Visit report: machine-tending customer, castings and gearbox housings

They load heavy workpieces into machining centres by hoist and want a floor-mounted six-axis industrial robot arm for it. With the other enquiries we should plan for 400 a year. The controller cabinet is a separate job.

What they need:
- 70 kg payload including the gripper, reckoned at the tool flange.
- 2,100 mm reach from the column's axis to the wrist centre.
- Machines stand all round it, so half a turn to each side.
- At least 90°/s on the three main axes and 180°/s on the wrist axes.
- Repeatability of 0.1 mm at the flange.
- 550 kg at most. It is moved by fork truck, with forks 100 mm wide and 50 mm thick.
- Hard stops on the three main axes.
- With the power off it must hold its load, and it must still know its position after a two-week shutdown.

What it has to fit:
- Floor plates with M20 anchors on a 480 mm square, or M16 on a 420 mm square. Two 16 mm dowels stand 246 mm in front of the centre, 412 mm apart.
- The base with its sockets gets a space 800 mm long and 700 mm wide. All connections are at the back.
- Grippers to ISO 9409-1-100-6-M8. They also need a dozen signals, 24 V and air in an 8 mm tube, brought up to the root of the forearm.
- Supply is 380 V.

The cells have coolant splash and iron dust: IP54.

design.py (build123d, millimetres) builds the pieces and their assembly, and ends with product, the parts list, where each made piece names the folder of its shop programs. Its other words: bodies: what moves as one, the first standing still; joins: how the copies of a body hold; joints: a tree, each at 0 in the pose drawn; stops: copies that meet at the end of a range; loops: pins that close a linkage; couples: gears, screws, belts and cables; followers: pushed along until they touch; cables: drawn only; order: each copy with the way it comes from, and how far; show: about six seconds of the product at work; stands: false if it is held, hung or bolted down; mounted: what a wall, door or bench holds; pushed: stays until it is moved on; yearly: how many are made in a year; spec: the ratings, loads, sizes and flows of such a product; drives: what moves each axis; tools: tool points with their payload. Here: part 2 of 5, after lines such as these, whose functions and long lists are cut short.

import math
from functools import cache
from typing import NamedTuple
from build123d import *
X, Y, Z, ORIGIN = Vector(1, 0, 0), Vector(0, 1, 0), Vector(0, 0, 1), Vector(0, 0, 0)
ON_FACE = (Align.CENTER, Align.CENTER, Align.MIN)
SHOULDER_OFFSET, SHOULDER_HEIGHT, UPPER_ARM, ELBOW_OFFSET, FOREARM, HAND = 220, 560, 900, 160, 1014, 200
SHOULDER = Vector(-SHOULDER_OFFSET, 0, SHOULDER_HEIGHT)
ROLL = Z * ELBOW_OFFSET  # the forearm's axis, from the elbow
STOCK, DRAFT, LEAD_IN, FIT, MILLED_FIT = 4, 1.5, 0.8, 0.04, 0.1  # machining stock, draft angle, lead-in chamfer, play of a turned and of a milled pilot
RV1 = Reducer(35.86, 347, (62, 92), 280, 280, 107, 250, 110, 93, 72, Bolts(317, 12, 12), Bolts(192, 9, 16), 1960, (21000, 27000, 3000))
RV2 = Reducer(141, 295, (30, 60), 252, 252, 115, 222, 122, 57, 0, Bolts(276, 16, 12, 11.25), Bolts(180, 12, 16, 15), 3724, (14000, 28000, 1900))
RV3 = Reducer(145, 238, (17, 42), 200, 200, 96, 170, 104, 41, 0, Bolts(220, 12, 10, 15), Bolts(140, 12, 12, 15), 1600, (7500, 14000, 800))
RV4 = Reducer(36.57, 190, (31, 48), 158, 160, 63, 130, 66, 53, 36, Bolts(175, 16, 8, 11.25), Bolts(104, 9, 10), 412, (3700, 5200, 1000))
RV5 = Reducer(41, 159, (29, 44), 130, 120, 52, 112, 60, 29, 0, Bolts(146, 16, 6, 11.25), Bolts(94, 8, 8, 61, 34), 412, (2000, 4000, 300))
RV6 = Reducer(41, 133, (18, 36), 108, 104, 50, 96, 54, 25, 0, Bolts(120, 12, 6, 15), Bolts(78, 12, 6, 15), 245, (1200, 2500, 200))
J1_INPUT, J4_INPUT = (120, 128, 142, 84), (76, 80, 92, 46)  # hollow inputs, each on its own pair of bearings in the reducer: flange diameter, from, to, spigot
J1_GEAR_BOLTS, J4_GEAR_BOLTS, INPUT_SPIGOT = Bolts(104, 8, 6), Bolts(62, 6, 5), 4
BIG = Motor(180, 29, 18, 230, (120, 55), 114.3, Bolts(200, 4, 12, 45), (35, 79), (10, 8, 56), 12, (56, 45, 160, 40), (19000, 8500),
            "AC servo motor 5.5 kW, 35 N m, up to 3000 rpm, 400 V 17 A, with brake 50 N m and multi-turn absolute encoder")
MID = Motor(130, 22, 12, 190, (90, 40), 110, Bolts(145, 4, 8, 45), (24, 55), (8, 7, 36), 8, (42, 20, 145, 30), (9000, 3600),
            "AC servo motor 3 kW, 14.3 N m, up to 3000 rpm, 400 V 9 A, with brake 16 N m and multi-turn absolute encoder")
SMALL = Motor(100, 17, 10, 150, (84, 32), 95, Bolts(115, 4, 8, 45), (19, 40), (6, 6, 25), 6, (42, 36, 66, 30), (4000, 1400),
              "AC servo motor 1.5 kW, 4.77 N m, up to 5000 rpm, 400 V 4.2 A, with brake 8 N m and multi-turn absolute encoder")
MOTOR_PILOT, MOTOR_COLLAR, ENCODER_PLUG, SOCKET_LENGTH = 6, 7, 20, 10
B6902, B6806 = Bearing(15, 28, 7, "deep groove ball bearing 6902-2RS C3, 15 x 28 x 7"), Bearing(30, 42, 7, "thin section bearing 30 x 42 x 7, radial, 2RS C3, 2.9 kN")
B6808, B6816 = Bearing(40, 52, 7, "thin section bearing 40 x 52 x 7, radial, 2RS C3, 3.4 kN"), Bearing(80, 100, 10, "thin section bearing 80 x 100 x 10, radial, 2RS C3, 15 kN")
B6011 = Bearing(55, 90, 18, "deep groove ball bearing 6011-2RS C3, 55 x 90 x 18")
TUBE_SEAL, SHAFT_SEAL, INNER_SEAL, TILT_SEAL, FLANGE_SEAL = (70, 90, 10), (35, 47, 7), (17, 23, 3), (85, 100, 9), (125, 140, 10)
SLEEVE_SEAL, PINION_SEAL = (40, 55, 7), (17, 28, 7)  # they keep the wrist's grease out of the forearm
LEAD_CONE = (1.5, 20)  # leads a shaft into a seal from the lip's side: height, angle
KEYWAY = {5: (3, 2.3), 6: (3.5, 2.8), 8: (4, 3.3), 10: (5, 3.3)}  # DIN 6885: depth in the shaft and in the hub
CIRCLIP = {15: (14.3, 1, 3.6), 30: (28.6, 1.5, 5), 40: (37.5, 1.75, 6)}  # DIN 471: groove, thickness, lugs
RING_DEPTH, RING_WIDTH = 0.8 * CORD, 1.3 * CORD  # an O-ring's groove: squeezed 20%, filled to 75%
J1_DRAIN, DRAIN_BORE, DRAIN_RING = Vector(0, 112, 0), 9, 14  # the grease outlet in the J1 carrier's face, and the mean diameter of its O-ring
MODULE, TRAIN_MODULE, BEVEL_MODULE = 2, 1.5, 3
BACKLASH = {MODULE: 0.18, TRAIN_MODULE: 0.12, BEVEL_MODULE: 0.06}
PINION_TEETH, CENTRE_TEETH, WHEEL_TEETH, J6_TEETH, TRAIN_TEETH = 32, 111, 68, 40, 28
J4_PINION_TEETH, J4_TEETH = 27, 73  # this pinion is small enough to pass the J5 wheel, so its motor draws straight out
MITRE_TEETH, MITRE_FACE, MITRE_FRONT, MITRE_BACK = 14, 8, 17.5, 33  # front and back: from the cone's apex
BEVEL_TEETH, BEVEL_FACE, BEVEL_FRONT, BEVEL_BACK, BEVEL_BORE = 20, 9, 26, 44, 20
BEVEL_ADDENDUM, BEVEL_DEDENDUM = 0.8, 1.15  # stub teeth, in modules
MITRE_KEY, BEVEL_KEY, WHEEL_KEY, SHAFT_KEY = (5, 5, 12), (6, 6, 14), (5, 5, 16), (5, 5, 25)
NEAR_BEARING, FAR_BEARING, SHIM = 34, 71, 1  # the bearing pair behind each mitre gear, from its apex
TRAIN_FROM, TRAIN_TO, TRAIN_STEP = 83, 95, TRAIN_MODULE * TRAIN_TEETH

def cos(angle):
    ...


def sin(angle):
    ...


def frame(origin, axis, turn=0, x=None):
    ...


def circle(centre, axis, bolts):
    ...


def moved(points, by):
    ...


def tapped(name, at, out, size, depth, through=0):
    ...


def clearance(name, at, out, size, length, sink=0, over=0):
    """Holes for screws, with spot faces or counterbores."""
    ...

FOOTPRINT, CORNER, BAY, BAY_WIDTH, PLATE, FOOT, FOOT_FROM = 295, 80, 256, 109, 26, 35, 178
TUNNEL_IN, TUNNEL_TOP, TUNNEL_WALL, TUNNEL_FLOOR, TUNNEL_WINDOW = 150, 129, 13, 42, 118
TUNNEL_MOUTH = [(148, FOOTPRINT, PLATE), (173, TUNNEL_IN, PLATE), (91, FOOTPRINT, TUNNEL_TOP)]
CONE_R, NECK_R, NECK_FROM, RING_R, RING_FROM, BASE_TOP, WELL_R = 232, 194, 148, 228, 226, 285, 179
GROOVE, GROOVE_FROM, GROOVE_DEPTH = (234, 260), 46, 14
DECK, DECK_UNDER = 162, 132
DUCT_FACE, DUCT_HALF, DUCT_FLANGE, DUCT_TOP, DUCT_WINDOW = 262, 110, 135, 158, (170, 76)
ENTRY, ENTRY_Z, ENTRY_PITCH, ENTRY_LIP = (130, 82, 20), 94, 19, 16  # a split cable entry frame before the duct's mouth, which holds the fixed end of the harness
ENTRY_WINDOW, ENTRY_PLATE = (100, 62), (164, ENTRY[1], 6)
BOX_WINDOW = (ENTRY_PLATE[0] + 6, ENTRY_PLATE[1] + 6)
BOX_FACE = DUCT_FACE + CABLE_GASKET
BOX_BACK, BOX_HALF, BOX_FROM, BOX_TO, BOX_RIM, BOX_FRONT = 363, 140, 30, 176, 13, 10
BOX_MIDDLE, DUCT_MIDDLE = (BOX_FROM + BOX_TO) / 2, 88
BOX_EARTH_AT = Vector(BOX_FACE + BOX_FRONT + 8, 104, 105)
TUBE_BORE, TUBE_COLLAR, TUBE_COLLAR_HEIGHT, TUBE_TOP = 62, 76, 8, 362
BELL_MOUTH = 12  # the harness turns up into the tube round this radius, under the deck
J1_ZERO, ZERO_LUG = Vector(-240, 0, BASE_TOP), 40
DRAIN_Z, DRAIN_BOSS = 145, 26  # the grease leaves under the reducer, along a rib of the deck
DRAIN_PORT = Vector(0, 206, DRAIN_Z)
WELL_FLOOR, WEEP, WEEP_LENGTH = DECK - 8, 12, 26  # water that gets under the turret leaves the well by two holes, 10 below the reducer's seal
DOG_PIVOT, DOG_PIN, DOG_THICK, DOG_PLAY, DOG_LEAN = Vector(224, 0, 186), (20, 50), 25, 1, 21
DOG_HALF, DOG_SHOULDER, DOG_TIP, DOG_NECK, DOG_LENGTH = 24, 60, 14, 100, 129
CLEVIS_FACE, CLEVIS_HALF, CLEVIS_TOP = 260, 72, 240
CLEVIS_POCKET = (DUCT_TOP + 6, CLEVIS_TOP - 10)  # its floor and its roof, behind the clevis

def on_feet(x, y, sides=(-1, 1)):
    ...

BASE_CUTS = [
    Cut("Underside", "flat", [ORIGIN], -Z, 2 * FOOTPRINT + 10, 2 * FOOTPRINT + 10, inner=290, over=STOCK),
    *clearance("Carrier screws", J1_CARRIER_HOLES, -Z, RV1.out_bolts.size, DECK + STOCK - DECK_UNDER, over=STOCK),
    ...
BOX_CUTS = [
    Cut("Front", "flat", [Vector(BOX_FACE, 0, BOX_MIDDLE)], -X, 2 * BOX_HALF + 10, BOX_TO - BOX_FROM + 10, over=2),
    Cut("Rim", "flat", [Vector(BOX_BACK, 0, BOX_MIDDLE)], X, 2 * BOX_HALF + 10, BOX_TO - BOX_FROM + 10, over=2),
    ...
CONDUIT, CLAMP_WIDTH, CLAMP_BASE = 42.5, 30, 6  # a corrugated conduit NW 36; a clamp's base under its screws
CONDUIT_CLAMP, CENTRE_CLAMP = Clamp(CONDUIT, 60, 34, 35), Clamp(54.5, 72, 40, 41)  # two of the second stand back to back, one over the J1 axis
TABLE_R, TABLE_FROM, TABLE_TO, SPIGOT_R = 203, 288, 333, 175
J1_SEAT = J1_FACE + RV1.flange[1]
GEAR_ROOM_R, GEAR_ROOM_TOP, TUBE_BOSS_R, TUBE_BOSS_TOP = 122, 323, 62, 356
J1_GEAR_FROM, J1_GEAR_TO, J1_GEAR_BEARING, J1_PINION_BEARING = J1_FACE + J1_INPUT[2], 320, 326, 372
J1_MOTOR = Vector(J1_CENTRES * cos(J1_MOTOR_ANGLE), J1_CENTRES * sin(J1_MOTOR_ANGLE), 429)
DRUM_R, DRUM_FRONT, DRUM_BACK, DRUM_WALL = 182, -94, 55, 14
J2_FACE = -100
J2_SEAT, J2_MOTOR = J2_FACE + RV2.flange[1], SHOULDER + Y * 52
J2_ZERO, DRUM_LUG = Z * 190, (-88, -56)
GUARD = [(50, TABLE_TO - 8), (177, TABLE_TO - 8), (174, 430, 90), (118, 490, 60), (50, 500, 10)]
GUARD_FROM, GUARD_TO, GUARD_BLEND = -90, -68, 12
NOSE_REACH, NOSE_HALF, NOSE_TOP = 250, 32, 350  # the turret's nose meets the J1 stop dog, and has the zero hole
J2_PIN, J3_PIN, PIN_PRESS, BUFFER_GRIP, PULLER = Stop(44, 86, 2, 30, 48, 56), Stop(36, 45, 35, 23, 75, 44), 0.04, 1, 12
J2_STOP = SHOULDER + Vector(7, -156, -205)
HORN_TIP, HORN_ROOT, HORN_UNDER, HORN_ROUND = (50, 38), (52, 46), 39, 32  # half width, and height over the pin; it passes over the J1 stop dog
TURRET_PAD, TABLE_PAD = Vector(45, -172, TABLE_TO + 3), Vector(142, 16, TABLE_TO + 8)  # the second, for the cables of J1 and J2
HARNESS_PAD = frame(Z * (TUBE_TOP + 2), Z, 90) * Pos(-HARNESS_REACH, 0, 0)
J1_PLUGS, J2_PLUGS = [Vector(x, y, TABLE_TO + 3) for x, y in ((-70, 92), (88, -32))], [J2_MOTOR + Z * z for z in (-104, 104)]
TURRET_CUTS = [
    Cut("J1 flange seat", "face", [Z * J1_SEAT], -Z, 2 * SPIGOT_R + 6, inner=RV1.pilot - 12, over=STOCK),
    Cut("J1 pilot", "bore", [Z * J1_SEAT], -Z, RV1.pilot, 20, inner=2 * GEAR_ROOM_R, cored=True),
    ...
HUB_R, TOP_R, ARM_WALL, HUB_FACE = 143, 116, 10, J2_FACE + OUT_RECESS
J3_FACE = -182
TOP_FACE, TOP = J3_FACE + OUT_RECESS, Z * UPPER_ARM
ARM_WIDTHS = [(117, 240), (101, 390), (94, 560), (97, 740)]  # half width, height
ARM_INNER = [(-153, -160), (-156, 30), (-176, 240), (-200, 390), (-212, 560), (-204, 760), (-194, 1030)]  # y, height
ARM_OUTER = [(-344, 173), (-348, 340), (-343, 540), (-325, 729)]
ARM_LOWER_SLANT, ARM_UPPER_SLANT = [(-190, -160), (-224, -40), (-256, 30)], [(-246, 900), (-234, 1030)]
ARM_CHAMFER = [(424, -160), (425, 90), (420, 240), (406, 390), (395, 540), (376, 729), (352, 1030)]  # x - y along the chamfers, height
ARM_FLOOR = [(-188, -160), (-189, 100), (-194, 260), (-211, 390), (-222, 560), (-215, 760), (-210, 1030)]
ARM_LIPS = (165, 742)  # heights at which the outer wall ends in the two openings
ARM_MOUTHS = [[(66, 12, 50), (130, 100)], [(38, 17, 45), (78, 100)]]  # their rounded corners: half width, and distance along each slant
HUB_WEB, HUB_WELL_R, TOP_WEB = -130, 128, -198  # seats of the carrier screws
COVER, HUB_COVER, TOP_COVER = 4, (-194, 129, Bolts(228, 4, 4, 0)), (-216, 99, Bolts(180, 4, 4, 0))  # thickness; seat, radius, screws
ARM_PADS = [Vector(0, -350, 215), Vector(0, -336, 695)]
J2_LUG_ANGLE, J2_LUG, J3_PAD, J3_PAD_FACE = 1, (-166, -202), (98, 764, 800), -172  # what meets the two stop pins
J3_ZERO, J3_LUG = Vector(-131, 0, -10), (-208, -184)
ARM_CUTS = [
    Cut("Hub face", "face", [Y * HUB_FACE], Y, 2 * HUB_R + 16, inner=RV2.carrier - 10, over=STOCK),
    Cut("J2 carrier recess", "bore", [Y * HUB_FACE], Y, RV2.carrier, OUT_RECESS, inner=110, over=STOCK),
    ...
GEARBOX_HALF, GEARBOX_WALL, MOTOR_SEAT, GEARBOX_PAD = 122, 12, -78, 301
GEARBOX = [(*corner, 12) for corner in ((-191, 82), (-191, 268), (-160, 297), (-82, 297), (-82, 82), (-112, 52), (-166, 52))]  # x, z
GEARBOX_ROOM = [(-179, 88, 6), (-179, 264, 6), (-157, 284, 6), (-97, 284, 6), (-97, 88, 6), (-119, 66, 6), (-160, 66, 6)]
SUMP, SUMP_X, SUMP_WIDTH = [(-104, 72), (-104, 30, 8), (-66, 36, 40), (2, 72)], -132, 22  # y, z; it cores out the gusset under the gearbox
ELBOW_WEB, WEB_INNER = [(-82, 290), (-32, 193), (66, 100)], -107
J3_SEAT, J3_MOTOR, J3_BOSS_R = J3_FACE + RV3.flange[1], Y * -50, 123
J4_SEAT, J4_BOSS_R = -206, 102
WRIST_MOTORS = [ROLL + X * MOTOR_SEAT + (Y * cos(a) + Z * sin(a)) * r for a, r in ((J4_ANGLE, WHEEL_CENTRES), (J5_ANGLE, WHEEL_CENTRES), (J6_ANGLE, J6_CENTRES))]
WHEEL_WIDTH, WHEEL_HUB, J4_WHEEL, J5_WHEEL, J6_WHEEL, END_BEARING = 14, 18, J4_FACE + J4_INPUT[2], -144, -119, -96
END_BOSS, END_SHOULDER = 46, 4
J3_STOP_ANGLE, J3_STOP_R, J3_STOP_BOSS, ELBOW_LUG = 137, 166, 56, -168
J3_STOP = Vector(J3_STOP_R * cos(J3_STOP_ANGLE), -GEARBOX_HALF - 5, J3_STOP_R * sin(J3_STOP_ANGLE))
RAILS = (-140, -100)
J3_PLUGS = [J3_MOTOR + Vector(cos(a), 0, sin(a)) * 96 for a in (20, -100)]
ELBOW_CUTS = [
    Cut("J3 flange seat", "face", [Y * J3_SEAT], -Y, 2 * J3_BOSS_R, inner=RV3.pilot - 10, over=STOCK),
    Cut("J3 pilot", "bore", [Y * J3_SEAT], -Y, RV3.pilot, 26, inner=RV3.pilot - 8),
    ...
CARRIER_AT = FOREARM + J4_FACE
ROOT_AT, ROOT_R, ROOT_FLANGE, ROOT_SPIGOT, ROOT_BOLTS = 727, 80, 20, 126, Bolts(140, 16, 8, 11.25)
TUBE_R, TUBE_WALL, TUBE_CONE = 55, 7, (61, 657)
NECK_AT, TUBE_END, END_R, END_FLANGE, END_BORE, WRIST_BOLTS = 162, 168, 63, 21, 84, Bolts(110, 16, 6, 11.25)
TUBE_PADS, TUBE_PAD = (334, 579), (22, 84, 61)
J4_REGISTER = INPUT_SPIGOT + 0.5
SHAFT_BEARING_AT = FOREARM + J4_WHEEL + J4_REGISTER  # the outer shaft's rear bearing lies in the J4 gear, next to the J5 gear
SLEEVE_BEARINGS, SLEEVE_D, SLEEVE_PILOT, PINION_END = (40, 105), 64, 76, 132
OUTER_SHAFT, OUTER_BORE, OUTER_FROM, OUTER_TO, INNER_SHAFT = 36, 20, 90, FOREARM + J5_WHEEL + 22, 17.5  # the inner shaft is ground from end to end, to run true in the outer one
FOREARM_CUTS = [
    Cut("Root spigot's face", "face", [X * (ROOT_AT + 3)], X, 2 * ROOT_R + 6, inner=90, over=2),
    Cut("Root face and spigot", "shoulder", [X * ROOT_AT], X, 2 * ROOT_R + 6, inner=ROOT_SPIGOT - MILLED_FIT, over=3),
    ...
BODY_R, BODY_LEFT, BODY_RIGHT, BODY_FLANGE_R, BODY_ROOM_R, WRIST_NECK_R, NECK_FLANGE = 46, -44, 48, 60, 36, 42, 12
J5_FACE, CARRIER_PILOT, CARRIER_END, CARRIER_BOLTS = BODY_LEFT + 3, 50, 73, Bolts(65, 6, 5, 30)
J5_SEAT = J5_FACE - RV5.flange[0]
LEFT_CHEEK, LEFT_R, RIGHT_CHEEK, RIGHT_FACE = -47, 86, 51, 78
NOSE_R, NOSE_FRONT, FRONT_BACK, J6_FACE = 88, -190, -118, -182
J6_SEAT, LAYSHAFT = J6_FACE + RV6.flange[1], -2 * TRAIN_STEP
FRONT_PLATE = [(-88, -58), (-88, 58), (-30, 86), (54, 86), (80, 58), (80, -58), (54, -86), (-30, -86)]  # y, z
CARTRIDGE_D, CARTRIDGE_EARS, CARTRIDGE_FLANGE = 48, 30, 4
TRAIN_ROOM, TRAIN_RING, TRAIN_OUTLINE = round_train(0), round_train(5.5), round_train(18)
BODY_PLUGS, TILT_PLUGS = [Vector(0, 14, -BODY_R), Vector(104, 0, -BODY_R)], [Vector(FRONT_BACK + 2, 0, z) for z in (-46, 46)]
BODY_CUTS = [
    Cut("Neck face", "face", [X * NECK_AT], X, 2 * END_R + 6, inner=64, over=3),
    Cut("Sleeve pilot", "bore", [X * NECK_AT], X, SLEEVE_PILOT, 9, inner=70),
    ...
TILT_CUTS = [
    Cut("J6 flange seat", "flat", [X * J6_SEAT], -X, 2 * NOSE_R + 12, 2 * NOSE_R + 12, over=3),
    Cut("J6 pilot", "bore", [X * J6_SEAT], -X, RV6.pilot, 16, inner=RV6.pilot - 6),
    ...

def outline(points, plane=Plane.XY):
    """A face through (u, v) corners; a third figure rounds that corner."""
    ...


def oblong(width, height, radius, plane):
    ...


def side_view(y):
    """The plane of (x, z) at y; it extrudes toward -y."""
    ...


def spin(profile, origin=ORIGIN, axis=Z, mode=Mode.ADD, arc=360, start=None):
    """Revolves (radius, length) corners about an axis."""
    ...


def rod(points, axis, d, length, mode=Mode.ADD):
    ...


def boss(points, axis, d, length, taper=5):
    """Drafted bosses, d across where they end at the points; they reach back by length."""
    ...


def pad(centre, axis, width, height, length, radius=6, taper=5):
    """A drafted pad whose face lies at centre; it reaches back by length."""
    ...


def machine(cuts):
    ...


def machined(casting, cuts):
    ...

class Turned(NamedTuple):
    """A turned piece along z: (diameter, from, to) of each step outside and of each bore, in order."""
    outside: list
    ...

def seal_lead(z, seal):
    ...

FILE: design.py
def wall(steps, edge, sign, leads={}, roots={}):
    """(radius, z) along stepped diameters, with their outer corners chamfered; sign is -1 in a bore."""
    points = []
    for k, (d, start, end) in ((k, step) for k, step in enumerate(steps) if step[0]):
        for z, way, near in ((start, 1, steps[k - 1] if k else None), (end, -1, steps[k + 1] if k + 1 < len(steps) else None)):
            joined = near and near[1 if way < 0 else 2] == z
            rise = sign * (d - near[0]) / 2 if joined else math.inf
            size = min(edge, rise / 2, (end - start) / 3) if rise > 0.5 else 0
            small, length = (leads[z] / 2, (d - leads[z]) / 2 / math.tan(math.radians(LEAD_CONE[1]))) if z in leads else (d / 2 - sign * size, size)
            points += [(small, z), (d / 2, z + way * length)][::way] if size else [(d / 2, z, roots[z]) if z in roots else (d / 2, z)]
    return points


def skin(piece):
    return wall(piece.outside, piece.edge, 1, piece.leads, piece.roots)


def turn(piece):
    outside = skin(piece)
    spin([(0, outside[0][1]), *outside, (0, outside[-1][1])])
    hollow(piece)


def bores(piece):
    """The profiles of a turned piece's bores; a blind one has a flat floor."""
    ends, runs = (piece.outside[0][1], piece.outside[-1][2]), []
    for step in piece.inside:
        runs += [runs.pop() + [step]] if runs and runs[-1][-1][2] == step[1] else [[step]]
    floor = lambda z: [(0, z, z)] if ends[0] < z < ends[1] else []
    return [wall(floor(run[0][1]) + run + floor(run[-1][2]), piece.edge, -1) for run in runs]


def hollow(piece):
    for inside in bores(piece):
        spin([(0, inside[0][1]), *inside, (0, inside[-1][1])], mode=Mode.SUBTRACT)
    for d, start, end in piece.grooves:
        spin([(d / 2, start), (d / 2 + 5, start), (d / 2 + 5, end), (d / 2, end)], mode=Mode.SUBTRACT)
    for d, start, end in piece.reliefs:
        spin([(0, start), (d / 2, start, piece.edge), (d / 2, end, piece.edge), (0, end)], mode=Mode.SUBTRACT)


def turned(piece, cuts=()):
    with BuildPart() as part:
        turn(piece)
        machine(cuts)
    return part.part


def involute_gap(pitch_r, module, radius):
    """Half the angle that a tooth gap spans at a radius; 20 degrees of pressure angle."""
    roll = lambda angle: math.tan(angle) - angle
    pressure = math.acos(min(1, pitch_r * cos(20) / radius))
    return (math.pi * module + BACKLASH[module]) / (4 * pitch_r) - roll(math.radians(20)) + roll(pressure)


def cut_teeth(module, teeth, start, end):
    """Hobbed spur teeth, the first one on +x."""
    r = module * teeth / 2
    radii = [r + module * k for k in (-0.9, -0.45, 0, 0.5, 1.1)]
    flank = [Vector(q, 0).rotate(Axis.Z, math.degrees(involute_gap(r, module, q))) for q in radii]
    root = Vector(r - 1.25 * module, 0)
    floor = Vector(root.X, (math.pi / 4 - 1.25 * math.tan(math.radians(20))) * module + BACKLASH[module] / 4)
    other = [Vector(p.X, -p.Y) for p in (floor, *flank)]
    with BuildSketch() as gap:
        with BuildLine():
            Spline(*flank)
            Spline(*other[1:])
            Polyline(flank[0], floor, other[0], other[1])
            Line(flank[-1], other[-1])
        make_face()
    with BuildPart(mode=Mode.PRIVATE) as cutter:
        extrude(gap.sketch.moved(Pos(0, 0, start)), amount=end - start, dir=Z)
    with PolarLocations(0, teeth, 180 / teeth):
        add(cutter.part, mode=Mode.SUBTRACT)


def tip_diameter(module, teeth):
    return module * (teeth + 2)


def hub_keyway(bore, key, start, end):
    with Locations((0, 0, start)):
        Box(bore / 2 + KEYWAY[key[0]][1], key[0], end - start, align=(Align.MIN, Align.CENTER, Align.MIN), mode=Mode.SUBTRACT)


def key_place(shaft, key, at):
    """Where a key lies in a shaft along z; the keyway opens toward +x."""
    return Location(Plane((shaft / 2 - KEYWAY[key[0]][0], 0, at), Z, X))


def shaft_keyway(shaft, key, at):
    with BuildSketch(Plane(key_place(shaft, key, at))) as slot:
        SlotOverall(key[2], key[0])
    extrude(slot.sketch, amount=key[1], mode=Mode.SUBTRACT)


def circlip_groove(shaft, start, way=1):
    d, thick, _ = CIRCLIP[shaft]
    return (d, *sorted((start, start + way * (thick + 0.1))))


def ring_groove(bore, at):
    return (bore - 2 * RING_DEPTH, at - RING_WIDTH / 2, at + RING_WIDTH / 2)


def bevel_blank(teeth, face, front):
    """(radius, z) round the toothed cone of a mitre gear whose apex is the origin, from the front face to the back cone."""
    cone = BEVEL_MODULE * teeth / 2 / sin(45)
    tip, inner = BEVEL_ADDENDUM * BEVEL_MODULE, 1 - face / cone
    rim = ((cone + tip) * sin(45), (cone - tip) * sin(45))
    back = rim[1] + 2 * BEVEL_MODULE
    return [(sum(rim) * inner - front, front), (rim[0] * inner, rim[1] * inner), rim, (sum(rim) - back, back)]


def bevel_gap(teeth):
    """One flank of a tooth gap at the back cone, root first, as points about the gap's middle on +x."""
    cone = BEVEL_MODULE * teeth / 2 / sin(45)
    point = lambda up, side: Vector((cone + up) * sin(45), side, (cone - up) * sin(45))
    radii = [cone + BEVEL_MODULE * k for k in (-0.7, -0.35, 0, 0.45, 0.95)]
    angles = [involute_gap(cone, BEVEL_MODULE, q) for q in radii]
    return [point(-BEVEL_DEDENDUM * BEVEL_MODULE, 0), *[point(q * math.cos(a) - cone, q * math.sin(a)) for q, a in zip(radii, angles)]]


def bevel_edges(teeth):
    """The gap's root and its two flanks at the back cone."""
    root, *flank = bevel_gap(teeth)
    other = [Vector(p.X, -p.Y, p.Z) for p in flank]
    return [Edge.make_spline(other[::-1]), Edge.make_three_point_arc(other[0], root, flank[0]), Edge.make_spline(flank)]


def cut_bevel_teeth(teeth, face):
    """Straight bevel teeth, the first one on +x."""
    edges = bevel_edges(teeth)
    section = Face(Wire([*edges, Edge.make_line(edges[-1] @ 1, edges[0] @ 0)]))
    inner = 1 - face / (BEVEL_MODULE * teeth / 2 / sin(45))
    with BuildPart(mode=Mode.PRIVATE) as gap:
        loft([scale(section, f, about=ORIGIN, mode=Mode.PRIVATE) for f in (inner - 0.01, 1.03)], ruled=True)
    with PolarLocations(0, teeth, 180 / teeth):
        add(gap.part, mode=Mode.SUBTRACT)


# ================================================================ castings
def four_ways(corners):
    """A plan with two lines of symmetry, from its corners in the first quadrant."""
    half = corners + [(-u, v, *r) for u, v, *r in corners[::-1]]
    return half + [(-u, -v, *r) for u, v, *r in half]


@cache
def fork_tunnel():
    with BuildPart() as tunnel:
        extrude(outline([(TUNNEL_IN, 0), (FOOTPRINT + 1, 0), (FOOTPRINT - 2.5, TUNNEL_TOP, 22), (TUNNEL_IN, TUNNEL_TOP)], Plane.YZ), amount=FOOT_FROM + 20, both=True)
        a, b, c = map(Vector, TUNNEL_MOUTH)
        mouth = Plane(a, z_dir=(b - a).cross(c - a) * -1)
        for way in (1, -1):
            split(bisect_by=Plane((way * a.X, a.Y, a.Z), z_dir=(way * mouth.z_dir.X, mouth.z_dir.Y, mouth.z_dir.Z)), keep=Keep.BOTTOM)
    return tunnel.part


def dog_slot():
    """(y, z) from the dog's pivot; leaning over, the dog bears on a wall with its shoulder."""
    on_wall = lambda along: Vector(DOG_HALF + DOG_PLAY * (1 - along / DOG_SHOULDER), along).rotate(Axis.Z, -DOG_LEAN)
    low, high = on_wall(-20), on_wall(DOG_LENGTH + 10)
    return [(low.X, low.Y, 6), (high.X, high.Y), (-high.X, high.Y), (-low.X, low.Y, 6)]


@cache
def base_casting():
    plan = four_ways([(BAY, BAY_WIDTH, 40), (FOOTPRINT, BAY_WIDTH + FOOTPRINT - BAY, 40), (FOOTPRINT, FOOTPRINT - CORNER, 50), (FOOTPRINT - CORNER, FOOTPRINT, 50)])
    top, side = BASE_TOP + STOCK, FOOTPRINT - TUNNEL_WALL - 1
    with BuildPart() as base:
        with Locations((0, 0, -STOCK)):
            Box(3 * FOOTPRINT, 3 * FOOTPRINT, PLATE + STOCK, align=ON_FACE)
        for foot in on_feet(FOOT_FROM + 105, FOOT_FROM + 105):
            pad(foot + Z * 3, Z, 200, 200, FOOT + 3 - PLATE + 1, 26, 25)
        with PolarLocations(0, 2):
            add(fork_tunnel())
        extrude(outline(plan, Plane.XY.offset(-STOCK)), amount=TUNNEL_TOP + 10, taper=DRAFT, mode=Mode.INTERSECT)
        spin([(0, 0), (CONE_R + 12, 0), (CONE_R + 12, PLATE), (CONE_R, PLATE, 10), (NECK_R, NECK_FROM, 50), (NECK_R, RING_FROM, 10), (RING_R, RING_FROM, 3), (RING_R, top), (0, top)])
        spin([(RING_R - GROOVE_DEPTH, GROOVE[0], 4), (RING_R + 5, GROOVE[0]), (RING_R + 5, GROOVE[1]), (RING_R - GROOVE_DEPTH, GROOVE[1], 4)],
             mode=Mode.SUBTRACT, arc=360 - 2 * GROOVE_FROM, start=Vector(-cos(GROOVE_FROM), -sin(GROOVE_FROM), 0))
        extrude(outline([(-215, -26), (-215, 26), (-268, 20, 8), (-268, -20, 8)], Plane.XY.offset(BASE_TOP - ZERO_LUG)), amount=ZERO_LUG + STOCK)
        duct = [(120, DUCT_HALF), (213, DUCT_HALF, 10), (238, DUCT_FLANGE, 8), (DUCT_FACE - 6, DUCT_FLANGE)]
        extrude(outline(duct + [(u, -v, *r) for u, v, *r in duct[::-1]], Plane.XY.offset(PLATE - 10)), amount=DUCT_TOP - PLATE + 10)
        extrude(oblong(2 * DUCT_FLANGE - 4, DUCT_TOP - BOX_FROM - 6, 10, Plane((DUCT_FACE - 10, 0, (DUCT_TOP + BOX_FROM + 2) / 2), Y, X)), amount=10 + STOCK)
        # The clevis of the stop dog, the well of the J1 reducer, the room under its deck and the cable duct
        extrude(outline([(-CLEVIS_HALF, DUCT_TOP - 8), (CLEVIS_HALF, DUCT_TOP - 8), (CLEVIS_HALF, CLEVIS_TOP, 10), (-CLEVIS_HALF, CLEVIS_TOP, 10)], Plane.YZ.offset(CLEVIS_FACE)), amount=WELL_R - CLEVIS_FACE)
        extrude(outline(dog_slot(), Plane(DOG_PIVOT - X * DOG_PLAY, Y, X)), amount=DOG_THICK + 2 * DOG_PLAY, mode=Mode.SUBTRACT)
        with BuildPart(mode=Mode.SUBTRACT) as pocket:  # it keeps the wall behind the clevis even
            extrude(oblong(2 * CLEVIS_HALF - 36, CLEVIS_POCKET[1] - CLEVIS_POCKET[0], 12, Plane((DOG_PIVOT.X - 22, 0, sum(CLEVIS_POCKET) / 2), Y, -X)), amount=50)
            fillet(pocket.faces().sort_by(Axis.X)[-1].edges(), 6)
        spin([(0, DECK + STOCK), (RV1.carrier / 2 + 10, DECK + STOCK), (RV1.carrier / 2 + 20, WELL_FLOOR, 6), (WELL_R, WELL_FLOOR, 10),
              (WELL_R, RING_FROM + 10, 6), (WELL_R + 19, RING_FROM + 18, 6), (WELL_R + 19, BASE_TOP - 20, 6), (WELL_R, BASE_TOP - 14, 4), (WELL_R, top + 1), (0, top + 1)], mode=Mode.SUBTRACT)
        with BuildPart(mode=Mode.SUBTRACT):
            spin([(0, -STOCK - 1), (CONE_R - 6, -STOCK - 1), (NECK_R - 10, DECK_UNDER + 4, 12), (125, DECK_UNDER + 4, 10), (115, DECK_UNDER - 3, 10),
                  (TUBE_BORE / 2, DECK_UNDER - 3, BELL_MOUTH), (TUBE_BORE / 2, top), (0, top)])
            Box(3 * FOOTPRINT, 2 * TUNNEL_IN, 2 * BASE_TOP, mode=Mode.INTERSECT)
        rod([DRAIN_PORT], -Y, DRAIN_BOSS, DRAIN_PORT.Y - J1_DRAIN.Y - 6)
        with BuildPart(mode=Mode.SUBTRACT) as way_in:
            extrude(oblong(*DUCT_WINDOW, 16, Plane((120, 0, DUCT_MIDDLE), Y, X)), amount=DUCT_FACE - ENTRY_LIP - 120)
            fillet(way_in.faces().sort_by(Axis.X)[-1].edges(), 4)
        extrude(oblong(*ENTRY_WINDOW, 8, Plane((DUCT_FACE + STOCK, 0, ENTRY_Z), Y, -X)), amount=ENTRY_LIP + 2 * STOCK, mode=Mode.SUBTRACT)
        for way in (-1, 1):
            middle, width = way * (side + TUNNEL_IN + TUNNEL_WALL) / 2, side - TUNNEL_IN - TUNNEL_WALL
            extrude(oblong(width, TUNNEL_TOP - 12 - TUNNEL_FLOOR, 12, Plane((0, middle, (TUNNEL_TOP - 12 + TUNNEL_FLOOR) / 2), Y, X)), amount=FOOT_FROM, both=True, mode=Mode.SUBTRACT)
            extrude(oblong(2 * TUNNEL_WINDOW, width - 4, 14, Plane((0, middle, -STOCK))), amount=TUNNEL_FLOOR + 20, mode=Mode.SUBTRACT)
    return base.part


def make_base():
    return machined(base_casting(), BASE_CUTS)


@cache
def box_casting():
    rim, height = Plane((BOX_BACK + 2, 0, BOX_MIDDLE), Y, -X), BOX_TO - BOX_FROM
    with BuildPart() as box:
        extrude(oblong(2 * BOX_HALF, height, 14, rim), amount=BOX_BACK - BOX_FACE + 4, taper=DRAFT)
        fillet(box.faces().sort_by(Axis.X)[0].edges(), 9)
        with BuildPart(mode=Mode.SUBTRACT) as room:
            extrude(oblong(2 * (BOX_HALF - BOX_RIM), height - 2 * BOX_RIM, 10, rim), amount=BOX_BACK - BOX_FACE - BOX_FRONT, taper=DRAFT)
            fillet(room.faces().sort_by(Axis.X)[0].edges(), 4)
        extrude(oblong(*BOX_WINDOW, 6, Plane((BOX_FACE - 3, 0, ENTRY_Z), Y, X)), amount=BOX_FRONT + 8, taper=-3, mode=Mode.SUBTRACT)
        boss([BOX_EARTH_AT + X * 1.5], X, 20, 11)
    return box.part


def make_connector_box():
    return machined(box_casting(), BOX_CUTS)


def horn_section(y, half, height):
    corners = [(-half, -HORN_UNDER), (half, -HORN_UNDER), (half, height), (-half, height)]
    return outline([(J2_STOP.X + x, J2_STOP.Z + z, HORN_ROUND) for x, z in corners], side_view(y))


@cache
def turret_casting():
    under, column, seat = J1_SEAT - STOCK, Vector(J1_MOTOR.X, J1_MOTOR.Y, 0), J2_SEAT - STOCK
    with BuildPart() as turret:
        spin([(0, under), (SPIGOT_R - 1, under), (SPIGOT_R, TABLE_FROM), (TABLE_R, TABLE_FROM), (TABLE_R - 1.2, TABLE_TO, 12), (TUBE_BOSS_R + 2, TABLE_TO, 8),
              (TUBE_BOSS_R, TUBE_BOSS_TOP, 4), (0, TUBE_BOSS_TOP)])
        # The web that carries the drum, and the drum
        with BuildPart() as web:
            extrude(outline([(-196, TABLE_FROM + 6), (-66, TABLE_FROM + 6), (-62, 500), (-215, 440), (-215, 335)], side_view(46)), amount=124)
            fillet(web.edges().filter_by(Axis.Y, reverse=True), 10)
        spin([(0, DRUM_FRONT), (DRUM_R, DRUM_FRONT, 9), (DRUM_R, DRUM_BACK, 6), (DRUM_R - DRUM_WALL, DRUM_BACK, 5), (DRUM_R - DRUM_WALL - 1, -4, 10), (142, -4, 10),
              (140, J2_MOTOR.Y + STOCK, 3), (0, J2_MOTOR.Y + STOCK)], SHOULDER, Y)
        with BuildPart():  # the nose, whose flanks lean as the stop dog does
            extrude(outline([(-NOSE_REACH, TABLE_FROM), (-190, TABLE_FROM), (-190, NOSE_TOP), (-224, NOSE_TOP, 5), (-NOSE_REACH, TABLE_FROM + 14, 5)], Plane.XZ), amount=NOSE_HALF, both=True)
            flank = [(DOG_TIP, TABLE_FROM), (DOG_TIP + 70 * sin(DOG_LEAN), TABLE_FROM + 70 * cos(DOG_LEAN))]
            extrude(outline(flank + [(-y, z) for y, z in flank[::-1]], Plane.YZ), amount=-NOSE_REACH - 1, mode=Mode.INTERSECT)
        pad(SHOULDER + J2_ZERO + Vector(0, sum(DRUM_LUG) / 2, 8), Z, 30, DRUM_LUG[1] - DRUM_LUG[0], 22)  # J2 zero lug
        loft([horn_section(J2_STOP.Y - 3, *HORN_TIP), horn_section(DRUM_FRONT + 2, *HORN_ROOT), horn_section(-60, *HORN_ROOT), horn_section(0, HORN_ROUND + 2, HORN_ROOT[1])], ruled=True)
        # The column of the J1 motor
        spin([(0, TABLE_FROM + 2), (57, TABLE_FROM + 2), (57, 385, 14), (76, J1_MOTOR.Z - 20), (0, J1_MOTOR.Z - 20)], column)
        extrude(oblong(BIG.square + 2, BIG.square + 2, 20, Plane(J1_MOTOR - Z * 22)), amount=22 + STOCK)
        with BuildPart() as guard:
            extrude(outline(GUARD, side_view(GUARD_TO)), amount=GUARD_TO - GUARD_FROM)
            fillet(guard.edges().filter_by(Axis.Y, reverse=True), 7)
        foot = [(GUARD_FROM - GUARD_BLEND - 1, TABLE_TO - 1), (GUARD_FROM - GUARD_BLEND - 1, TABLE_TO + 0.5), (GUARD_FROM + 0.5, TABLE_TO + 0.5, GUARD_BLEND), (GUARD_FROM + 0.5, TABLE_TO + GUARD_BLEND + 2)]
        extrude(outline(foot + [(GUARD_FROM + GUARD_TO - y, *rest) for y, *rest in foot[::-1]], Plane.YZ.offset(GUARD[0][0] + 7)), amount=103)
        pad(TURRET_PAD + Z * 3, Z, 50, 24, 11)
        pad(TABLE_PAD + Z * 3, Z, CONDUIT_CLAMP.length, CLAMP_WIDTH, 16)
        boss([HARNESS_PAD.position + Z * 3], Z, 45, 39, 2)
        boss(moved(J1_PLUGS, Z * 2), Z, 26, 8)
        # Gear room, pinion well and the seat of the J2 reducer
        spin([(0, under - 1), (RV1.pilot / 2 - STOCK, under - 1), (RV1.pilot / 2 - STOCK, J1_SEAT + 16), (GEAR_ROOM_R, J1_SEAT + 16), (GEAR_ROOM_R, GEAR_ROOM_TOP, 3), (41, GEAR_ROOM_TOP),
              (41, TUBE_BOSS_TOP + 1), (0, TUBE_BOSS_TOP + 1)], mode=Mode.SUBTRACT)
        spin([(GEAR_ROOM_R - 5, TABLE_FROM), (155, TABLE_FROM + 2, 10), (186, TABLE_FROM + 14, 6), (186, GEAR_ROOM_TOP - 3, 6), (GEAR_ROOM_R - 5, GEAR_ROOM_TOP - 3)],
             mode=Mode.SUBTRACT, arc=95, start=Vector(cos(-58), sin(-58), 0))
        extrude(outline([(-188, 303, 6), (-136, 303, 6), (-136, 337, 8), (-86, 337, 8), (-86, 424, 6), (-130, 392, 40), (-188, 376, 6)], side_view(47)), amount=109, mode=Mode.SUBTRACT)
        spin([(0, J1_GEAR_FROM - 4), (40, J1_GEAR_FROM - 4, 3), (40, J1_MOTOR.Z + STOCK + 1), (0, J1_MOTOR.Z + STOCK + 1)], column, mode=Mode.SUBTRACT)
        spin([(0, DRUM_FRONT - 1), (RV2.od / 2 - 2, DRUM_FRONT - 1), (RV2.od / 2 - 2, seat, 3), (RV2.pilot / 2 - 3, seat), (RV2.pilot / 2 - 3, J2_SEAT + 20), (RV2.pilot / 2 + 2, J2_SEAT + 25),
              (RV2.pilot / 2 + 2, J2_MOTOR.Y - 22, 8), (BIG.pilot / 2 - 3, J2_MOTOR.Y - 22), (BIG.pilot / 2 - 3, DRUM_BACK + 5), (0, DRUM_BACK + 5)], SHOULDER, Y, Mode.SUBTRACT)
        boss(circle(J2_MOTOR - Y * 27, Y, BIG.bolts), -Y, 26, 7)  # they keep the motor's screw holes out of the grease
        rod([J2_STOP - Y * 4], Y, J2_PIN.d - 8, J2_PIN.depth + 8, Mode.SUBTRACT)  # the pin stands on the ledge that is left
    return turret.part


def make_turret():
    return machined(turret_casting(), TURRET_CUTS)


def arm_face_view(inset):
    """The upper arm seen along its axes."""
    low, high = HUB_R - inset, TOP_R - inset
    flank = [(low * cos(7), low * sin(7)), *[(w - inset, z) for w, z in ARM_WIDTHS], (high * cos(10), UPPER_ARM - high * sin(10))]
    with BuildSketch(side_view(-100)) as sketch:
        with BuildLine():
            for way in (-1, 1):
                Spline(*[(way * w, z) for w, z in flank], tangents=[(-way * sin(7), cos(7)), (way * sin(10), cos(10))])
            for (w, z), end in ((flank[0], -low), (flank[-1], UPPER_ARM + high)):
                ThreePointArc((-w, z), (0, end), (w, z))
        make_face()
    return sketch.sketch


def arm_edge_view(x, inner, outer, lower, upper):
    """The upper arm seen from the front, at a distance x from its parting; both faces lean in by the draft."""
    lean = abs(x) * math.tan(math.radians(DRAFT))
    inner, (outer, lower, upper) = [(y - lean, z) for y, z in inner], [[(y + lean, z) for y, z in row] for row in (outer, lower, upper)]
    with BuildSketch(Plane.YZ.offset(x)) as sketch:
        with BuildLine():
            Spline(*inner)
            Spline(*outer)
            Polyline(inner[0], *lower, outer[0])
            Polyline(outer[-1], *upper, inner[-1])
        make_face()
    return sketch.sketch


def arm_body(inset, *edge_view):
    with BuildPart() as body:
        loft([arm_edge_view(x, *edge_view) for x in (-150, 0, 150)], ruled=True)
        extrude(arm_face_view(inset), amount=300, mode=Mode.INTERSECT)
        for way in (-1, 1):
            with BuildSketch(Plane(ORIGIN, (way, -1, 0), Vector(way, -1, 0).cross(Z))) as chamfer_view:
                with BuildLine():
                    edge = Spline(*[(s * sin(45) - inset, z) for s, z in ARM_CHAMFER])
                    Polyline(edge @ 0, (450, ARM_CHAMFER[0][1]), (450, ARM_CHAMFER[-1][1]), edge @ 1)
                make_face()
            extrude(chamfer_view.sketch, amount=400, both=True, mode=Mode.SUBTRACT)
    return body.part


@cache
def arm_skin():
    with BuildPart() as arm:
        add(arm_body(0, ARM_INNER, ARM_OUTER, ARM_LOWER_SLANT, ARM_UPPER_SLANT))
        spin([(0, HUB_FACE + 3), (HUB_R + 3, HUB_FACE + 3), (HUB_R + 2, -161), (HUB_R - 4, -168), (0, -168)], axis=Y)
        spin([(0, TOP_FACE + 3), (TOP_R + 2, TOP_FACE + 3), (TOP_R + 2, TOP_FACE - 8), (TOP_R - 1, TOP_FACE - 11), (TOP_R - 1, -207), (0, -207)], TOP, Y)
        with Locations(Rot(0, J2_LUG_ANGLE, 0)):  # meets the buffer when the arm leans right back
            add(extrude(outline([(HUB_R - 10, -22), (218, -22, 6), (218, 10, 10), (HUB_R - 10, 50)], side_view(J2_LUG[0])), amount=J2_LUG[0] - J2_LUG[1], mode=Mode.PRIVATE))
        extrude(outline([(J2_FACE, HUB_R - 10), (J2_FACE, J2_ZERO.Z + 10, 4), (-122, J2_ZERO.Z + 10, 10), (-170, HUB_R + 10), (-170, HUB_R - 10)], Plane.YZ), amount=10, both=True)  # J2 zero lug
        with BuildPart():  # meets the J3 buffer at both ends of the range, and clears the reducer's screws
            extrude(outline([(-J3_PAD[0], J3_PAD[1], 6), (J3_PAD[0], J3_PAD[1], 6), (J3_PAD[0], J3_PAD[2], 6), (-J3_PAD[0], J3_PAD[2], 6)], side_view(J3_PAD_FACE)), amount=38)
            rod([TOP + Y * J3_PAD_FACE], -Y, RV3.od + 8, J3_PAD_FACE - J3_FACE, Mode.SUBTRACT)
        pad(TOP + Vector(J3_ZERO.X - 8, sum(J3_LUG) / 2, -6), -X, J3_LUG[1] - J3_LUG[0], 34, 29, taper=2)  # J3 zero lug
        for p in ARM_PADS:
            pad(p - Y * 3, -Y, 92, 28, 16)
    return arm.part

@cache
def arm_room():
    with BuildPart() as room:
        wall_rows = [(y + ARM_WALL, z) for y, z in ARM_OUTER]
        low, high = wall_rows[0][0], wall_rows[-1][0]
        add(arm_body(ARM_WALL + 1, ARM_FLOOR, wall_rows,
                     [(low - 20, -160), (low - 20, ARM_LIPS[0]), (low, ARM_LIPS[0])], [(high + 1, ARM_LIPS[1]), (high - 20, ARM_LIPS[1]), (high - 20, 1030)]))
        for mouth, start, end in zip(ARM_MOUTHS, (ARM_OUTER[0], ARM_OUTER[-1]), (ARM_LOWER_SLANT[-1], ARM_UPPER_SLANT[0])):
            slant = Plane((0, *start), X, X.cross(Vector(0, *end) - Vector(0, *start)))
            with BuildSketch(slant) as corners:
                Rectangle(2 * mouth[1][0], mouth[1][1] - 10, align=(Align.CENTER, Align.MIN))
                add(outline(mouth + [(-u, *rest) for u, *rest in mouth[::-1]]), mode=Mode.SUBTRACT)
            extrude(corners.sketch, amount=ARM_WALL, both=True, mode=Mode.SUBTRACT)
        spin([(0, -80), (56, -80), (56, HUB_WEB - 2), (HUB_WELL_R, HUB_WEB - 2, 10), (HUB_WELL_R, -200), (0, -200)], axis=Y)
        rod([TOP - Y * 230], Y, 84, 70)
        rod([TOP + Y * (TOP_COVER[0] - 3)], -Y, 2 * TOP_COVER[1] + 4, 70)
    return room.part


@cache
def arm_bosses():
    """What the two covers lie on"""
    with BuildPart() as bosses:
        boss(circle(Y * (HUB_COVER[0] - 2), Y, HUB_COVER[2]), -Y, 18, 66, 2)
        for angle in range(0, 360, 90):
            extrude(oblong(22, 12, 3, Plane(frame(Y * (HUB_COVER[0] + 2), Y, angle) * Pos(HUB_WELL_R - 3, 0, 0))), amount=62, taper=-2)
        boss(circle(TOP + Y * (TOP_COVER[0] - 2), Y, TOP_COVER[2]), -Y, 18, 14)
    return bosses.part


@cache
def arm_casting():
    with BuildPart() as arm:
        add(arm_skin())
        add(arm_room(), mode=Mode.SUBTRACT)
        add(arm_bosses())
    return arm.part


def make_upper_arm():
    return machined(arm_casting(), ARM_CUTS)


@cache
def elbow_casting():
    seat = J3_SEAT - 3
    with BuildPart() as elbow:
        extrude(outline(GEARBOX, Plane.XZ), amount=GEARBOX_HALF, both=True, taper=1.2)
        fillet([e for f in elbow.faces().filter_by(Plane.XZ) for e in f.edges()], 8)
        with BuildSketch(side_view(WEB_INNER)) as web:
            with BuildLine():
                ThreePointArc(*ELBOW_WEB)
                Polyline(ELBOW_WEB[0], (-120, 290), (-186, 84), (-160, 22), (-100, -66), ELBOW_WEB[-1])
            make_face()
        extrude(web.sketch, amount=GEARBOX_HALF + WEB_INNER)
        spin([(0, seat), (J3_BOSS_R - 1, seat), (J3_BOSS_R, -106, 6), (113, -100, 6), (113, -60, 10), (86, -60, 4), (85, J3_MOTOR.Y + 3), (0, J3_MOTOR.Y + 3)], axis=Y)
        loft([outline([(-163, 60), (-152, 16), (-104, -40), (-96, 60)], side_view(-112)), outline([(-163, 60), (-160, 46), (-128, 40), (-116, 60)], side_view(10))], ruled=True)
        extrude(outline([(-88, 180), (-88, 60), (30, 102)], side_view(-66)), amount=14)  # rib
        spin([(0, J4_SEAT - 3), (J4_BOSS_R - 2, J4_SEAT - 3), (J4_BOSS_R, -176, 5), (0, -176)], ROLL, X)
        for p in WRIST_MOTORS:
            extrude(oblong(SMALL.square + 1, SMALL.square + 1, 12, Plane(p + X * 2.5, Y, -X)), amount=12)
        for x in RAILS:
            pad(Vector(x, 0, GEARBOX_PAD + 2.5), Z, 20, 2 * GEARBOX_HALF - 24, 12)
        extrude(oblong(40, 30, 6, Plane((-141, J3_SEAT + 2, -14), X, Y)), amount=-62 - J3_SEAT)  # J3 zero lug
        extrude(oblong(36, 30, 6, Plane((-143, ELBOW_LUG, -14), X, Y)), amount=J3_SEAT + 2 - ELBOW_LUG)
        boss([J3_STOP - Y * 3], -Y, J3_STOP_BOSS - 6, 10)
        boss(moved(J3_PLUGS, Y * 3), Y, 26, 20)
        # Gear room and the seat of the J3 reducer
        with BuildPart(mode=Mode.SUBTRACT) as room:
            extrude(outline(GEARBOX_ROOM, Plane.XZ), amount=GEARBOX_HALF - GEARBOX_WALL, both=True)
            fillet([e for f in room.faces().filter_by(Plane.XZ) for e in f.edges()], 5)
        with BuildPart(mode=Mode.SUBTRACT) as sump:
            extrude(outline(SUMP, Plane.YZ.offset(SUMP_X)), amount=SUMP_WIDTH / 2, both=True)
            fillet([e for f in sump.faces().filter_by(Plane.YZ) for e in f.edges() if e.center().Z < SUMP[0][1] - 1], 5)
        stop_end = J3_STOP + Y * (J3_PIN.depth + 6)
        boss([stop_end], Y, J3_STOP_BOSS - 2, 38, 2)
        pad(stop_end + X * 14, Y, 28, J3_STOP_BOSS - 1, 38, 1, 2)  # it ties the boss to the rear wall, so that the core draws
        rod([ROLL + X * (END_BEARING - END_SHOULDER)], X, END_BOSS, MOTOR_SEAT + 2.5 - END_BEARING + END_SHOULDER)
        rod([ROLL + X * (J4_SEAT - 5)], X, RV4.pilot - 6, 40, Mode.SUBTRACT)
        rod(moved(WRIST_MOTORS, X * 5), -X, 76, 30, Mode.SUBTRACT)
        spin([(0, seat - 1), (RV3.pilot / 2 - 3, seat - 1), (RV3.pilot / 2 - 3, J3_SEAT + 20), (RV3.pilot / 2 + 2, J3_SEAT + 25), (RV3.pilot / 2 + 2, J3_MOTOR.Y - 22, 8),
              (MID.pilot / 2 - 3, J3_MOTOR.Y - 22), (MID.pilot / 2 - 3, J3_MOTOR.Y + 5), (0, J3_MOTOR.Y + 5)], axis=Y, mode=Mode.SUBTRACT)
    return elbow.part


def make_elbow_housing():
    return machined(elbow_casting(), ELBOW_CUTS)


@cache
def forearm_casting():
    end, root, bore, seat = TUBE_END - 3, ROOT_AT + 5, TUBE_R - TUBE_WALL, ROOT_AT - ROOT_FLANGE - 2.5
    with BuildPart() as tube:
        spin([(END_BORE / 2 - 3, end), (END_R, end), (END_R, TUBE_END + END_FLANGE, 2), (TUBE_R, TUBE_END + END_FLANGE + 1, 4), (TUBE_R, TUBE_CONE[1]), (TUBE_CONE[0], seat),
              (ROOT_R, seat + 0.8), (ROOT_R, root), (bore + 3, root), (bore + 3, seat), (bore, TUBE_CONE[1]), (bore, TUBE_END + 40, 20), (END_BORE / 2 - 3, TUBE_END + 24, 10)], axis=X)
        for x in TUBE_PADS:
            with BuildPart():
                pad(Vector(x, 0, TUBE_PAD[2] + 2.5), Z, *TUBE_PAD[:2], 40, 9, 2)
                rod([X * (x - 30)], X, 2 * bore + 2, 60, Mode.SUBTRACT)
    return tube.part


def make_forearm_tube():
    return machined(forearm_casting(), FOREARM_CUTS)


@cache
def wrist_body_casting():
    left, right, seat = BODY_LEFT - 2, BODY_RIGHT + 2, NECK_AT - NECK_FLANGE
    with BuildPart() as body:
        spin([(0, left), (BODY_FLANGE_R, left), (BODY_FLANGE_R, -20, 4), (BODY_R, -17, 4), (BODY_R, right), (0, right)], axis=Y)
        spin([(0, 0), (WRIST_NECK_R, 0), (WRIST_NECK_R, seat - 26, 30), (48, seat - 2.5), (END_R, seat - 1.8), (END_R, NECK_AT + 3), (0, NECK_AT + 3)], axis=X)
        boss(moved(BODY_PLUGS, -Z * 2), -Z, 24, 10)
        spin([(0, left - 1), (BODY_ROOM_R, left - 1), (BODY_ROOM_R, 33, 3), (CARRIER_PILOT / 2 - 2.5, 33), (CARRIER_PILOT / 2 - 2.5, right + 1), (0, right + 1)], axis=Y, mode=Mode.SUBTRACT)
        rod([ORIGIN], X, 70, NECK_AT + 5, Mode.SUBTRACT)
    return body.part


def make_wrist_body():
    return machined(wrist_body_casting(), BODY_CUTS)


@cache
def tilt_casting():
    front, layshaft, left, right = J6_SEAT - 3, X * LAYSHAFT, J5_SEAT - 3, RIGHT_FACE + 3
    with BuildPart() as fork:
        extrude(outline([(*p, 8) for p in FRONT_PLATE], Plane.YZ.offset(front)), amount=FRONT_BACK - front)
        spin([(0, left), (LEFT_R, left), (LEFT_R, LEFT_CHEEK, 3), (0, LEFT_CHEEK)], axis=Y)
        extrude(outline([(-20, -82), (-20, 82), (-75, 66, 60), (-130, 70), (-130, -70), (-75, -66, 60)], side_view(LEFT_CHEEK - 1)), amount=LEFT_CHEEK - 1 - J5_SEAT - 1)
        extrude(outline([*TRAIN_OUTLINE[:2], (-135, 59), (-135, -59)], side_view(right)), amount=right - RIGHT_CHEEK)
        # The case of the last pair of mitre gears
        spin([(0, FRONT_BACK - 5), (38, FRONT_BACK - 5), (32, FRONT_BACK + 6, 8), (32, LAYSHAFT + 2, 8), (0, LAYSHAFT + 2)], axis=X)
        for p in TILT_PLUGS:
            pad(p + Vector(2, 0, -math.copysign(6, p.Z)), X, 24, 36, 6, 11)
        spin([(0, -1), (31, -1, 8), (31, RIGHT_CHEEK + 5), (0, RIGHT_CHEEK + 5)], layshaft, Y)
        spin([(0, front - 1), (RV6.pilot / 2 - 2.5, front - 1), (RV6.pilot / 2 - 2.5, FRONT_BACK - 8), (25, FRONT_BACK - 8), (25, LAYSHAFT - 5, 3), (0, LAYSHAFT - 5)], axis=X, mode=Mode.SUBTRACT)
        spin([(0, 6), (25, 6, 3), (25, NEAR_BEARING - 3), (CARTRIDGE_D / 2 - 2.5, NEAR_BEARING), (CARTRIDGE_D / 2 - 2.5, right + 1), (0, right + 1)], layshaft, Y, Mode.SUBTRACT)
        rod([Y * (left - 1)], Y, RV5.front - 5, 40, Mode.SUBTRACT)
        rod([Y * (RIGHT_CHEEK - 1)], Y, B6816.od - 7, 40, Mode.SUBTRACT)
    return fork.part


def make_tilt_housing():
    return machined(tilt_casting(), TILT_CUTS)


# ================================================================ gears and shafts
SLIP = 0.03  # a hub's play on its shaft
PINION_TIP, SHAFT_BORE = tip_diameter(MODULE, PINION_TEETH), B6902.bore
J1_PINION_END, J1_PINION_WEB, WRIST_PINION_WEB = J1_MOTOR.Z - MOTOR_COLLAR - J1_GEAR_FROM + 1, BIG.shaft[1] - MOTOR_COLLAR + 2, SMALL.shaft[1] - MOTOR_COLLAR + 1
J1_PINION_SHOULDER, J1_PINION_TEETH_FROM = J1_MOTOR.Z - MOTOR_COLLAR - J1_PINION_BEARING, J1_PINION_END - (J1_GEAR_TO - J1_GEAR_FROM) - 2
J1_PINION = Turned([(B6011.journal, 0, J1_PINION_SHOULDER), (58.5, J1_PINION_SHOULDER, J1_PINION_TEETH_FROM), (PINION_TIP, J1_PINION_TEETH_FROM, J1_PINION_END)],
                   [(BIG.shaft[0], 0, J1_PINION_WEB), (46, J1_PINION_WEB, J1_PINION_END)])


def wrist_pinion(wheel_at, teeth=PINION_TEETH):
    end = max(MOTOR_SEAT - MOTOR_COLLAR - wheel_at + (wheel_at != J6_WHEEL), WRIST_PINION_WEB)
    well = [(26, WRIST_PINION_WEB, end)] if end > WRIST_PINION_WEB else []
    return Turned([(36, 0, end - WHEEL_WIDTH - 2), (tip_diameter(MODULE, teeth), end - WHEEL_WIDTH - 2, end)], [(SMALL.shaft[0], 0, WRIST_PINION_WEB), *well])


J4_PINION, J5_PINION, J6_PINION = wrist_pinion(J4_WHEEL, J4_PINION_TEETH), wrist_pinion(J5_WHEEL), wrist_pinion(J6_WHEEL)
CENTRE_WIDTH, CENTRE_JOURNAL = J1_GEAR_TO - J1_GEAR_FROM, J1_GEAR_BEARING - J1_GEAR_FROM
CENTRE_GEAR = Turned([(tip_diameter(MODULE, CENTRE_TEETH), 0, CENTRE_WIDTH), (86, CENTRE_WIDTH, CENTRE_JOURNAL), (B6816.journal, CENTRE_JOURNAL, CENTRE_JOURNAL + B6816.width)],
                     [(J1_INPUT[3], 0, INPUT_SPIGOT + 1), (RV1.hollow, INPUT_SPIGOT + 1, CENTRE_JOURNAL + B6816.width)])
CENTRE_GEAR_CUTS = clearance("Hub screws", circle(Z * CENTRE_WIDTH, Z, J1_GEAR_BOLTS), Z, 6, CENTRE_WIDTH, sink=10)
J4_SHOULDER = J4_REGISTER + B6806.width + 0.2
J4_GEAR = Turned([(tip_diameter(MODULE, J4_TEETH), 0, WHEEL_WIDTH)],
                 [(J4_INPUT[3], 0, J4_REGISTER), (B6806.slip_seat, J4_REGISTER, J4_SHOULDER), (39, J4_SHOULDER, WHEEL_WIDTH)])
J4_GEAR_CUTS = clearance("Hub screws", circle(Z * WHEEL_WIDTH, Z, J4_GEAR_BOLTS), Z, 5, WHEEL_WIDTH, sink=6)
J5_GEAR = Turned([(tip_diameter(MODULE, WHEEL_TEETH), 0, WHEEL_WIDTH), (46, WHEEL_WIDTH, WHEEL_HUB)], [(B6806.bore, 0, WHEEL_HUB)])
J6_GEAR = Turned([(tip_diameter(MODULE, J6_TEETH), 0, WHEEL_WIDTH)], [(SHAFT_BORE, 0, WHEEL_WIDTH)])
J5_WHEEL_AT, J6_WHEEL_AT, END_BEARING_AT, BEARINGS_END = FOREARM + J5_WHEEL, FOREARM + J6_WHEEL, FOREARM + END_BEARING, FAR_BEARING + B6902.width
MITRE_SEAT = (SHAFT_BORE - SLIP, MITRE_FRONT + 0.5, NEAR_BEARING)
MITRE_SCREW = [tapped("Centre screw", [Z * MITRE_SEAT[1]], -Z, 5, 13)]


def two_seats(bearing, near, far, seat, between):
    """Steps for a pair of bearings, which start at near and far."""
    return [(seat, near, near + bearing.width), (between, near + bearing.width, far), (seat, far, far + bearing.width)]


OUTER_SHOULDER = PINION_END + 0.5  # the outer shaft floats by this much between the bevel pinion and its bearing
INNER_SEAL_AT = OUTER_TO - INNER_SEAL[2] - 0.5
# The three seal tracks are induction-hardened to 52 HRC and plunge-ground to Ra 0.4. Keyways and grooves are smaller than the lips, which climb onto the tracks by cones.
SHAFT_TRACK, SHAFT_SEAT_END = (SHAFT_SEAL[0], CARRIER_AT - 15, CARRIER_AT + 5), SHAFT_BEARING_AT + B6806.width + 1
PINION_TRACK, INNER_TRACK, TRACK_LEAD = (PINION_SEAL[0], BEARINGS_END, BEARINGS_END + 14), (INNER_SEAL[0], J6_WHEEL_AT - 12, J6_WHEEL_AT), 16
J5_SHAFT = Turned([(B6806.bore - SLIP, OUTER_FROM, OUTER_SHOULDER), (OUTER_SHAFT, OUTER_SHOULDER, SHAFT_TRACK[1]), SHAFT_TRACK, (32, SHAFT_TRACK[2], SHAFT_BEARING_AT),
                   (B6806.journal, SHAFT_BEARING_AT, SHAFT_SEAT_END), (B6806.bore - SLIP, SHAFT_SEAT_END, OUTER_TO)],
                  [(OUTER_BORE, OUTER_FROM, INNER_SEAL_AT), (INNER_SEAL[1], INNER_SEAL_AT, OUTER_TO)],
                  [circlip_groove(30, J5_WHEEL_AT, -1), circlip_groove(30, J5_WHEEL_AT + WHEEL_HUB)], leads=seal_lead(SHAFT_TRACK[2], SHAFT_SEAL))
J6_SHAFT = Turned([MITRE_SEAT, (B6902.slip_journal, NEAR_BEARING, BEARINGS_END), PINION_TRACK, (INNER_SHAFT, PINION_TRACK[2], INNER_TRACK[1]), INNER_TRACK,
                   (SHAFT_BORE - SLIP, J6_WHEEL_AT, END_BEARING_AT + B6902.width + 1)],
                  grooves=[circlip_groove(15, J6_WHEEL_AT + WHEEL_WIDTH)], leads=dict.fromkeys((PINION_TRACK[1], INNER_TRACK[2]), TRACK_LEAD))
CROSS_SHAFT = Turned([MITRE_SEAT, *two_seats(B6902, NEAR_BEARING, FAR_BEARING, B6902.journal, SHAFT_BORE - SLIP), (19, BEARINGS_END, TRAIN_FROM),
                      (tip_diameter(TRAIN_MODULE, TRAIN_TEETH), TRAIN_FROM, TRAIN_TO)])
IDLER_BEARING = TRAIN_FROM + 4
IDLER = Turned([(tip_diameter(TRAIN_MODULE, TRAIN_TEETH), TRAIN_FROM + 1, TRAIN_TO)], [(B6902.seat, TRAIN_FROM + 1, IDLER_BEARING + B6902.width), (25, IDLER_BEARING + B6902.width, TRAIN_TO)])
SPACER = Turned([(19, NEAR_BEARING + B6902.width, FAR_BEARING)], [(SHAFT_BORE + 0.1, NEAR_BEARING + B6902.width, FAR_BEARING)], edge=0.3)
BEARING_PAIR = two_seats(B6902, NEAR_BEARING, FAR_BEARING, B6902.slip_seat, 25)
MITRE_CONE, BEVEL_CONE = bevel_blank(MITRE_TEETH, MITRE_FACE, MITRE_FRONT), bevel_blank(BEVEL_TEETH, BEVEL_FACE, BEVEL_FRONT)
MITRE_HUB, BEVEL_HUB = [(24, MITRE_CONE[-1][1], MITRE_BACK)], [(34, BEVEL_CONE[-1][1], BEVEL_BACK)]
PINION_CLIP = SLEEVE_BEARINGS[1] + B6808.width
PINION_SEAL_AT, SLEEVE_SEAL_AT = BEARINGS_END + 2, PINION_CLIP + 8
PINION_SHANK = [(44, BEVEL_CONE[-1][1], SLEEVE_BEARINGS[0]), *two_seats(B6808, *SLEEVE_BEARINGS, B6808.journal, B6808.bore - SLIP), (B6808.bore - SLIP, PINION_CLIP, PINION_END)]
# The seal passes clear of the keyway, and shares the seat of the bearing. The keyway runs out into a relief behind it
PINION_RELIEF = (35.5, PINION_SEAL_AT + PINION_SEAL[2] + 1, OUTER_FROM + 2)
PINION_BORE = [(B6902.seat, BEVEL_FRONT, BEARING_PAIR[0][2]), BEARING_PAIR[1], (B6902.seat, FAR_BEARING, PINION_RELIEF[1]), (B6806.bore, PINION_RELIEF[1], PINION_END)]


class Bevel(NamedTuple):
    teeth: int
    face: float
    cone: list
    hub: Turned
    key: tuple
    keyway: tuple  # bore, from, to


MITRE = Bevel(MITRE_TEETH, MITRE_FACE, MITRE_CONE, Turned(MITRE_HUB, [(SHAFT_BORE, MITRE_FRONT, MITRE_BACK)]), MITRE_KEY, (SHAFT_BORE, MITRE_FRONT, MITRE_BACK))
BEVEL_WHEEL = Bevel(BEVEL_TEETH, BEVEL_FACE, BEVEL_CONE, Turned(BEVEL_HUB, [(BEVEL_BORE, BEVEL_FRONT, BEVEL_BACK)]), BEVEL_KEY, (BEVEL_BORE, BEVEL_FRONT, BEVEL_BACK))
BEVEL_PINION = Bevel(BEVEL_TEETH, BEVEL_FACE, BEVEL_CONE, Turned(PINION_SHANK, PINION_BORE, [circlip_groove(40, PINION_CLIP)], leads=seal_lead(PINION_END, SLEEVE_SEAL), reliefs=[PINION_RELIEF]),
                     SHAFT_KEY, (B6806.bore, OUTER_FROM, PINION_END))


def spur_gear(blank, teeth, key=None, cuts=(), module=MODULE):
    """Its teeth are cut on the blank's largest step, its keyway in the first bore."""
    with BuildPart() as gear:
        turn(blank)
        if key:
            hub_keyway(blank.inside[0][0], key, *blank.inside[0][1:])
        machine(cuts)
        cut_teeth(module, teeth, *max(blank.outside)[1:])
    return gear.part


def bevel_profile(bevel):
    return [*bevel.cone, *skin(bevel.hub)[1:]]


def bevel_gear(bevel):
    profile = bevel_profile(bevel)
    with BuildPart() as gear:
        spin([(0, profile[0][1]), *profile, (0, profile[-1][1])])
        hollow(bevel.hub)
        cut_bevel_teeth(bevel.teeth, bevel.face)
        hub_keyway(bevel.keyway[0], bevel.key, *bevel.keyway[1:])
    return gear.part
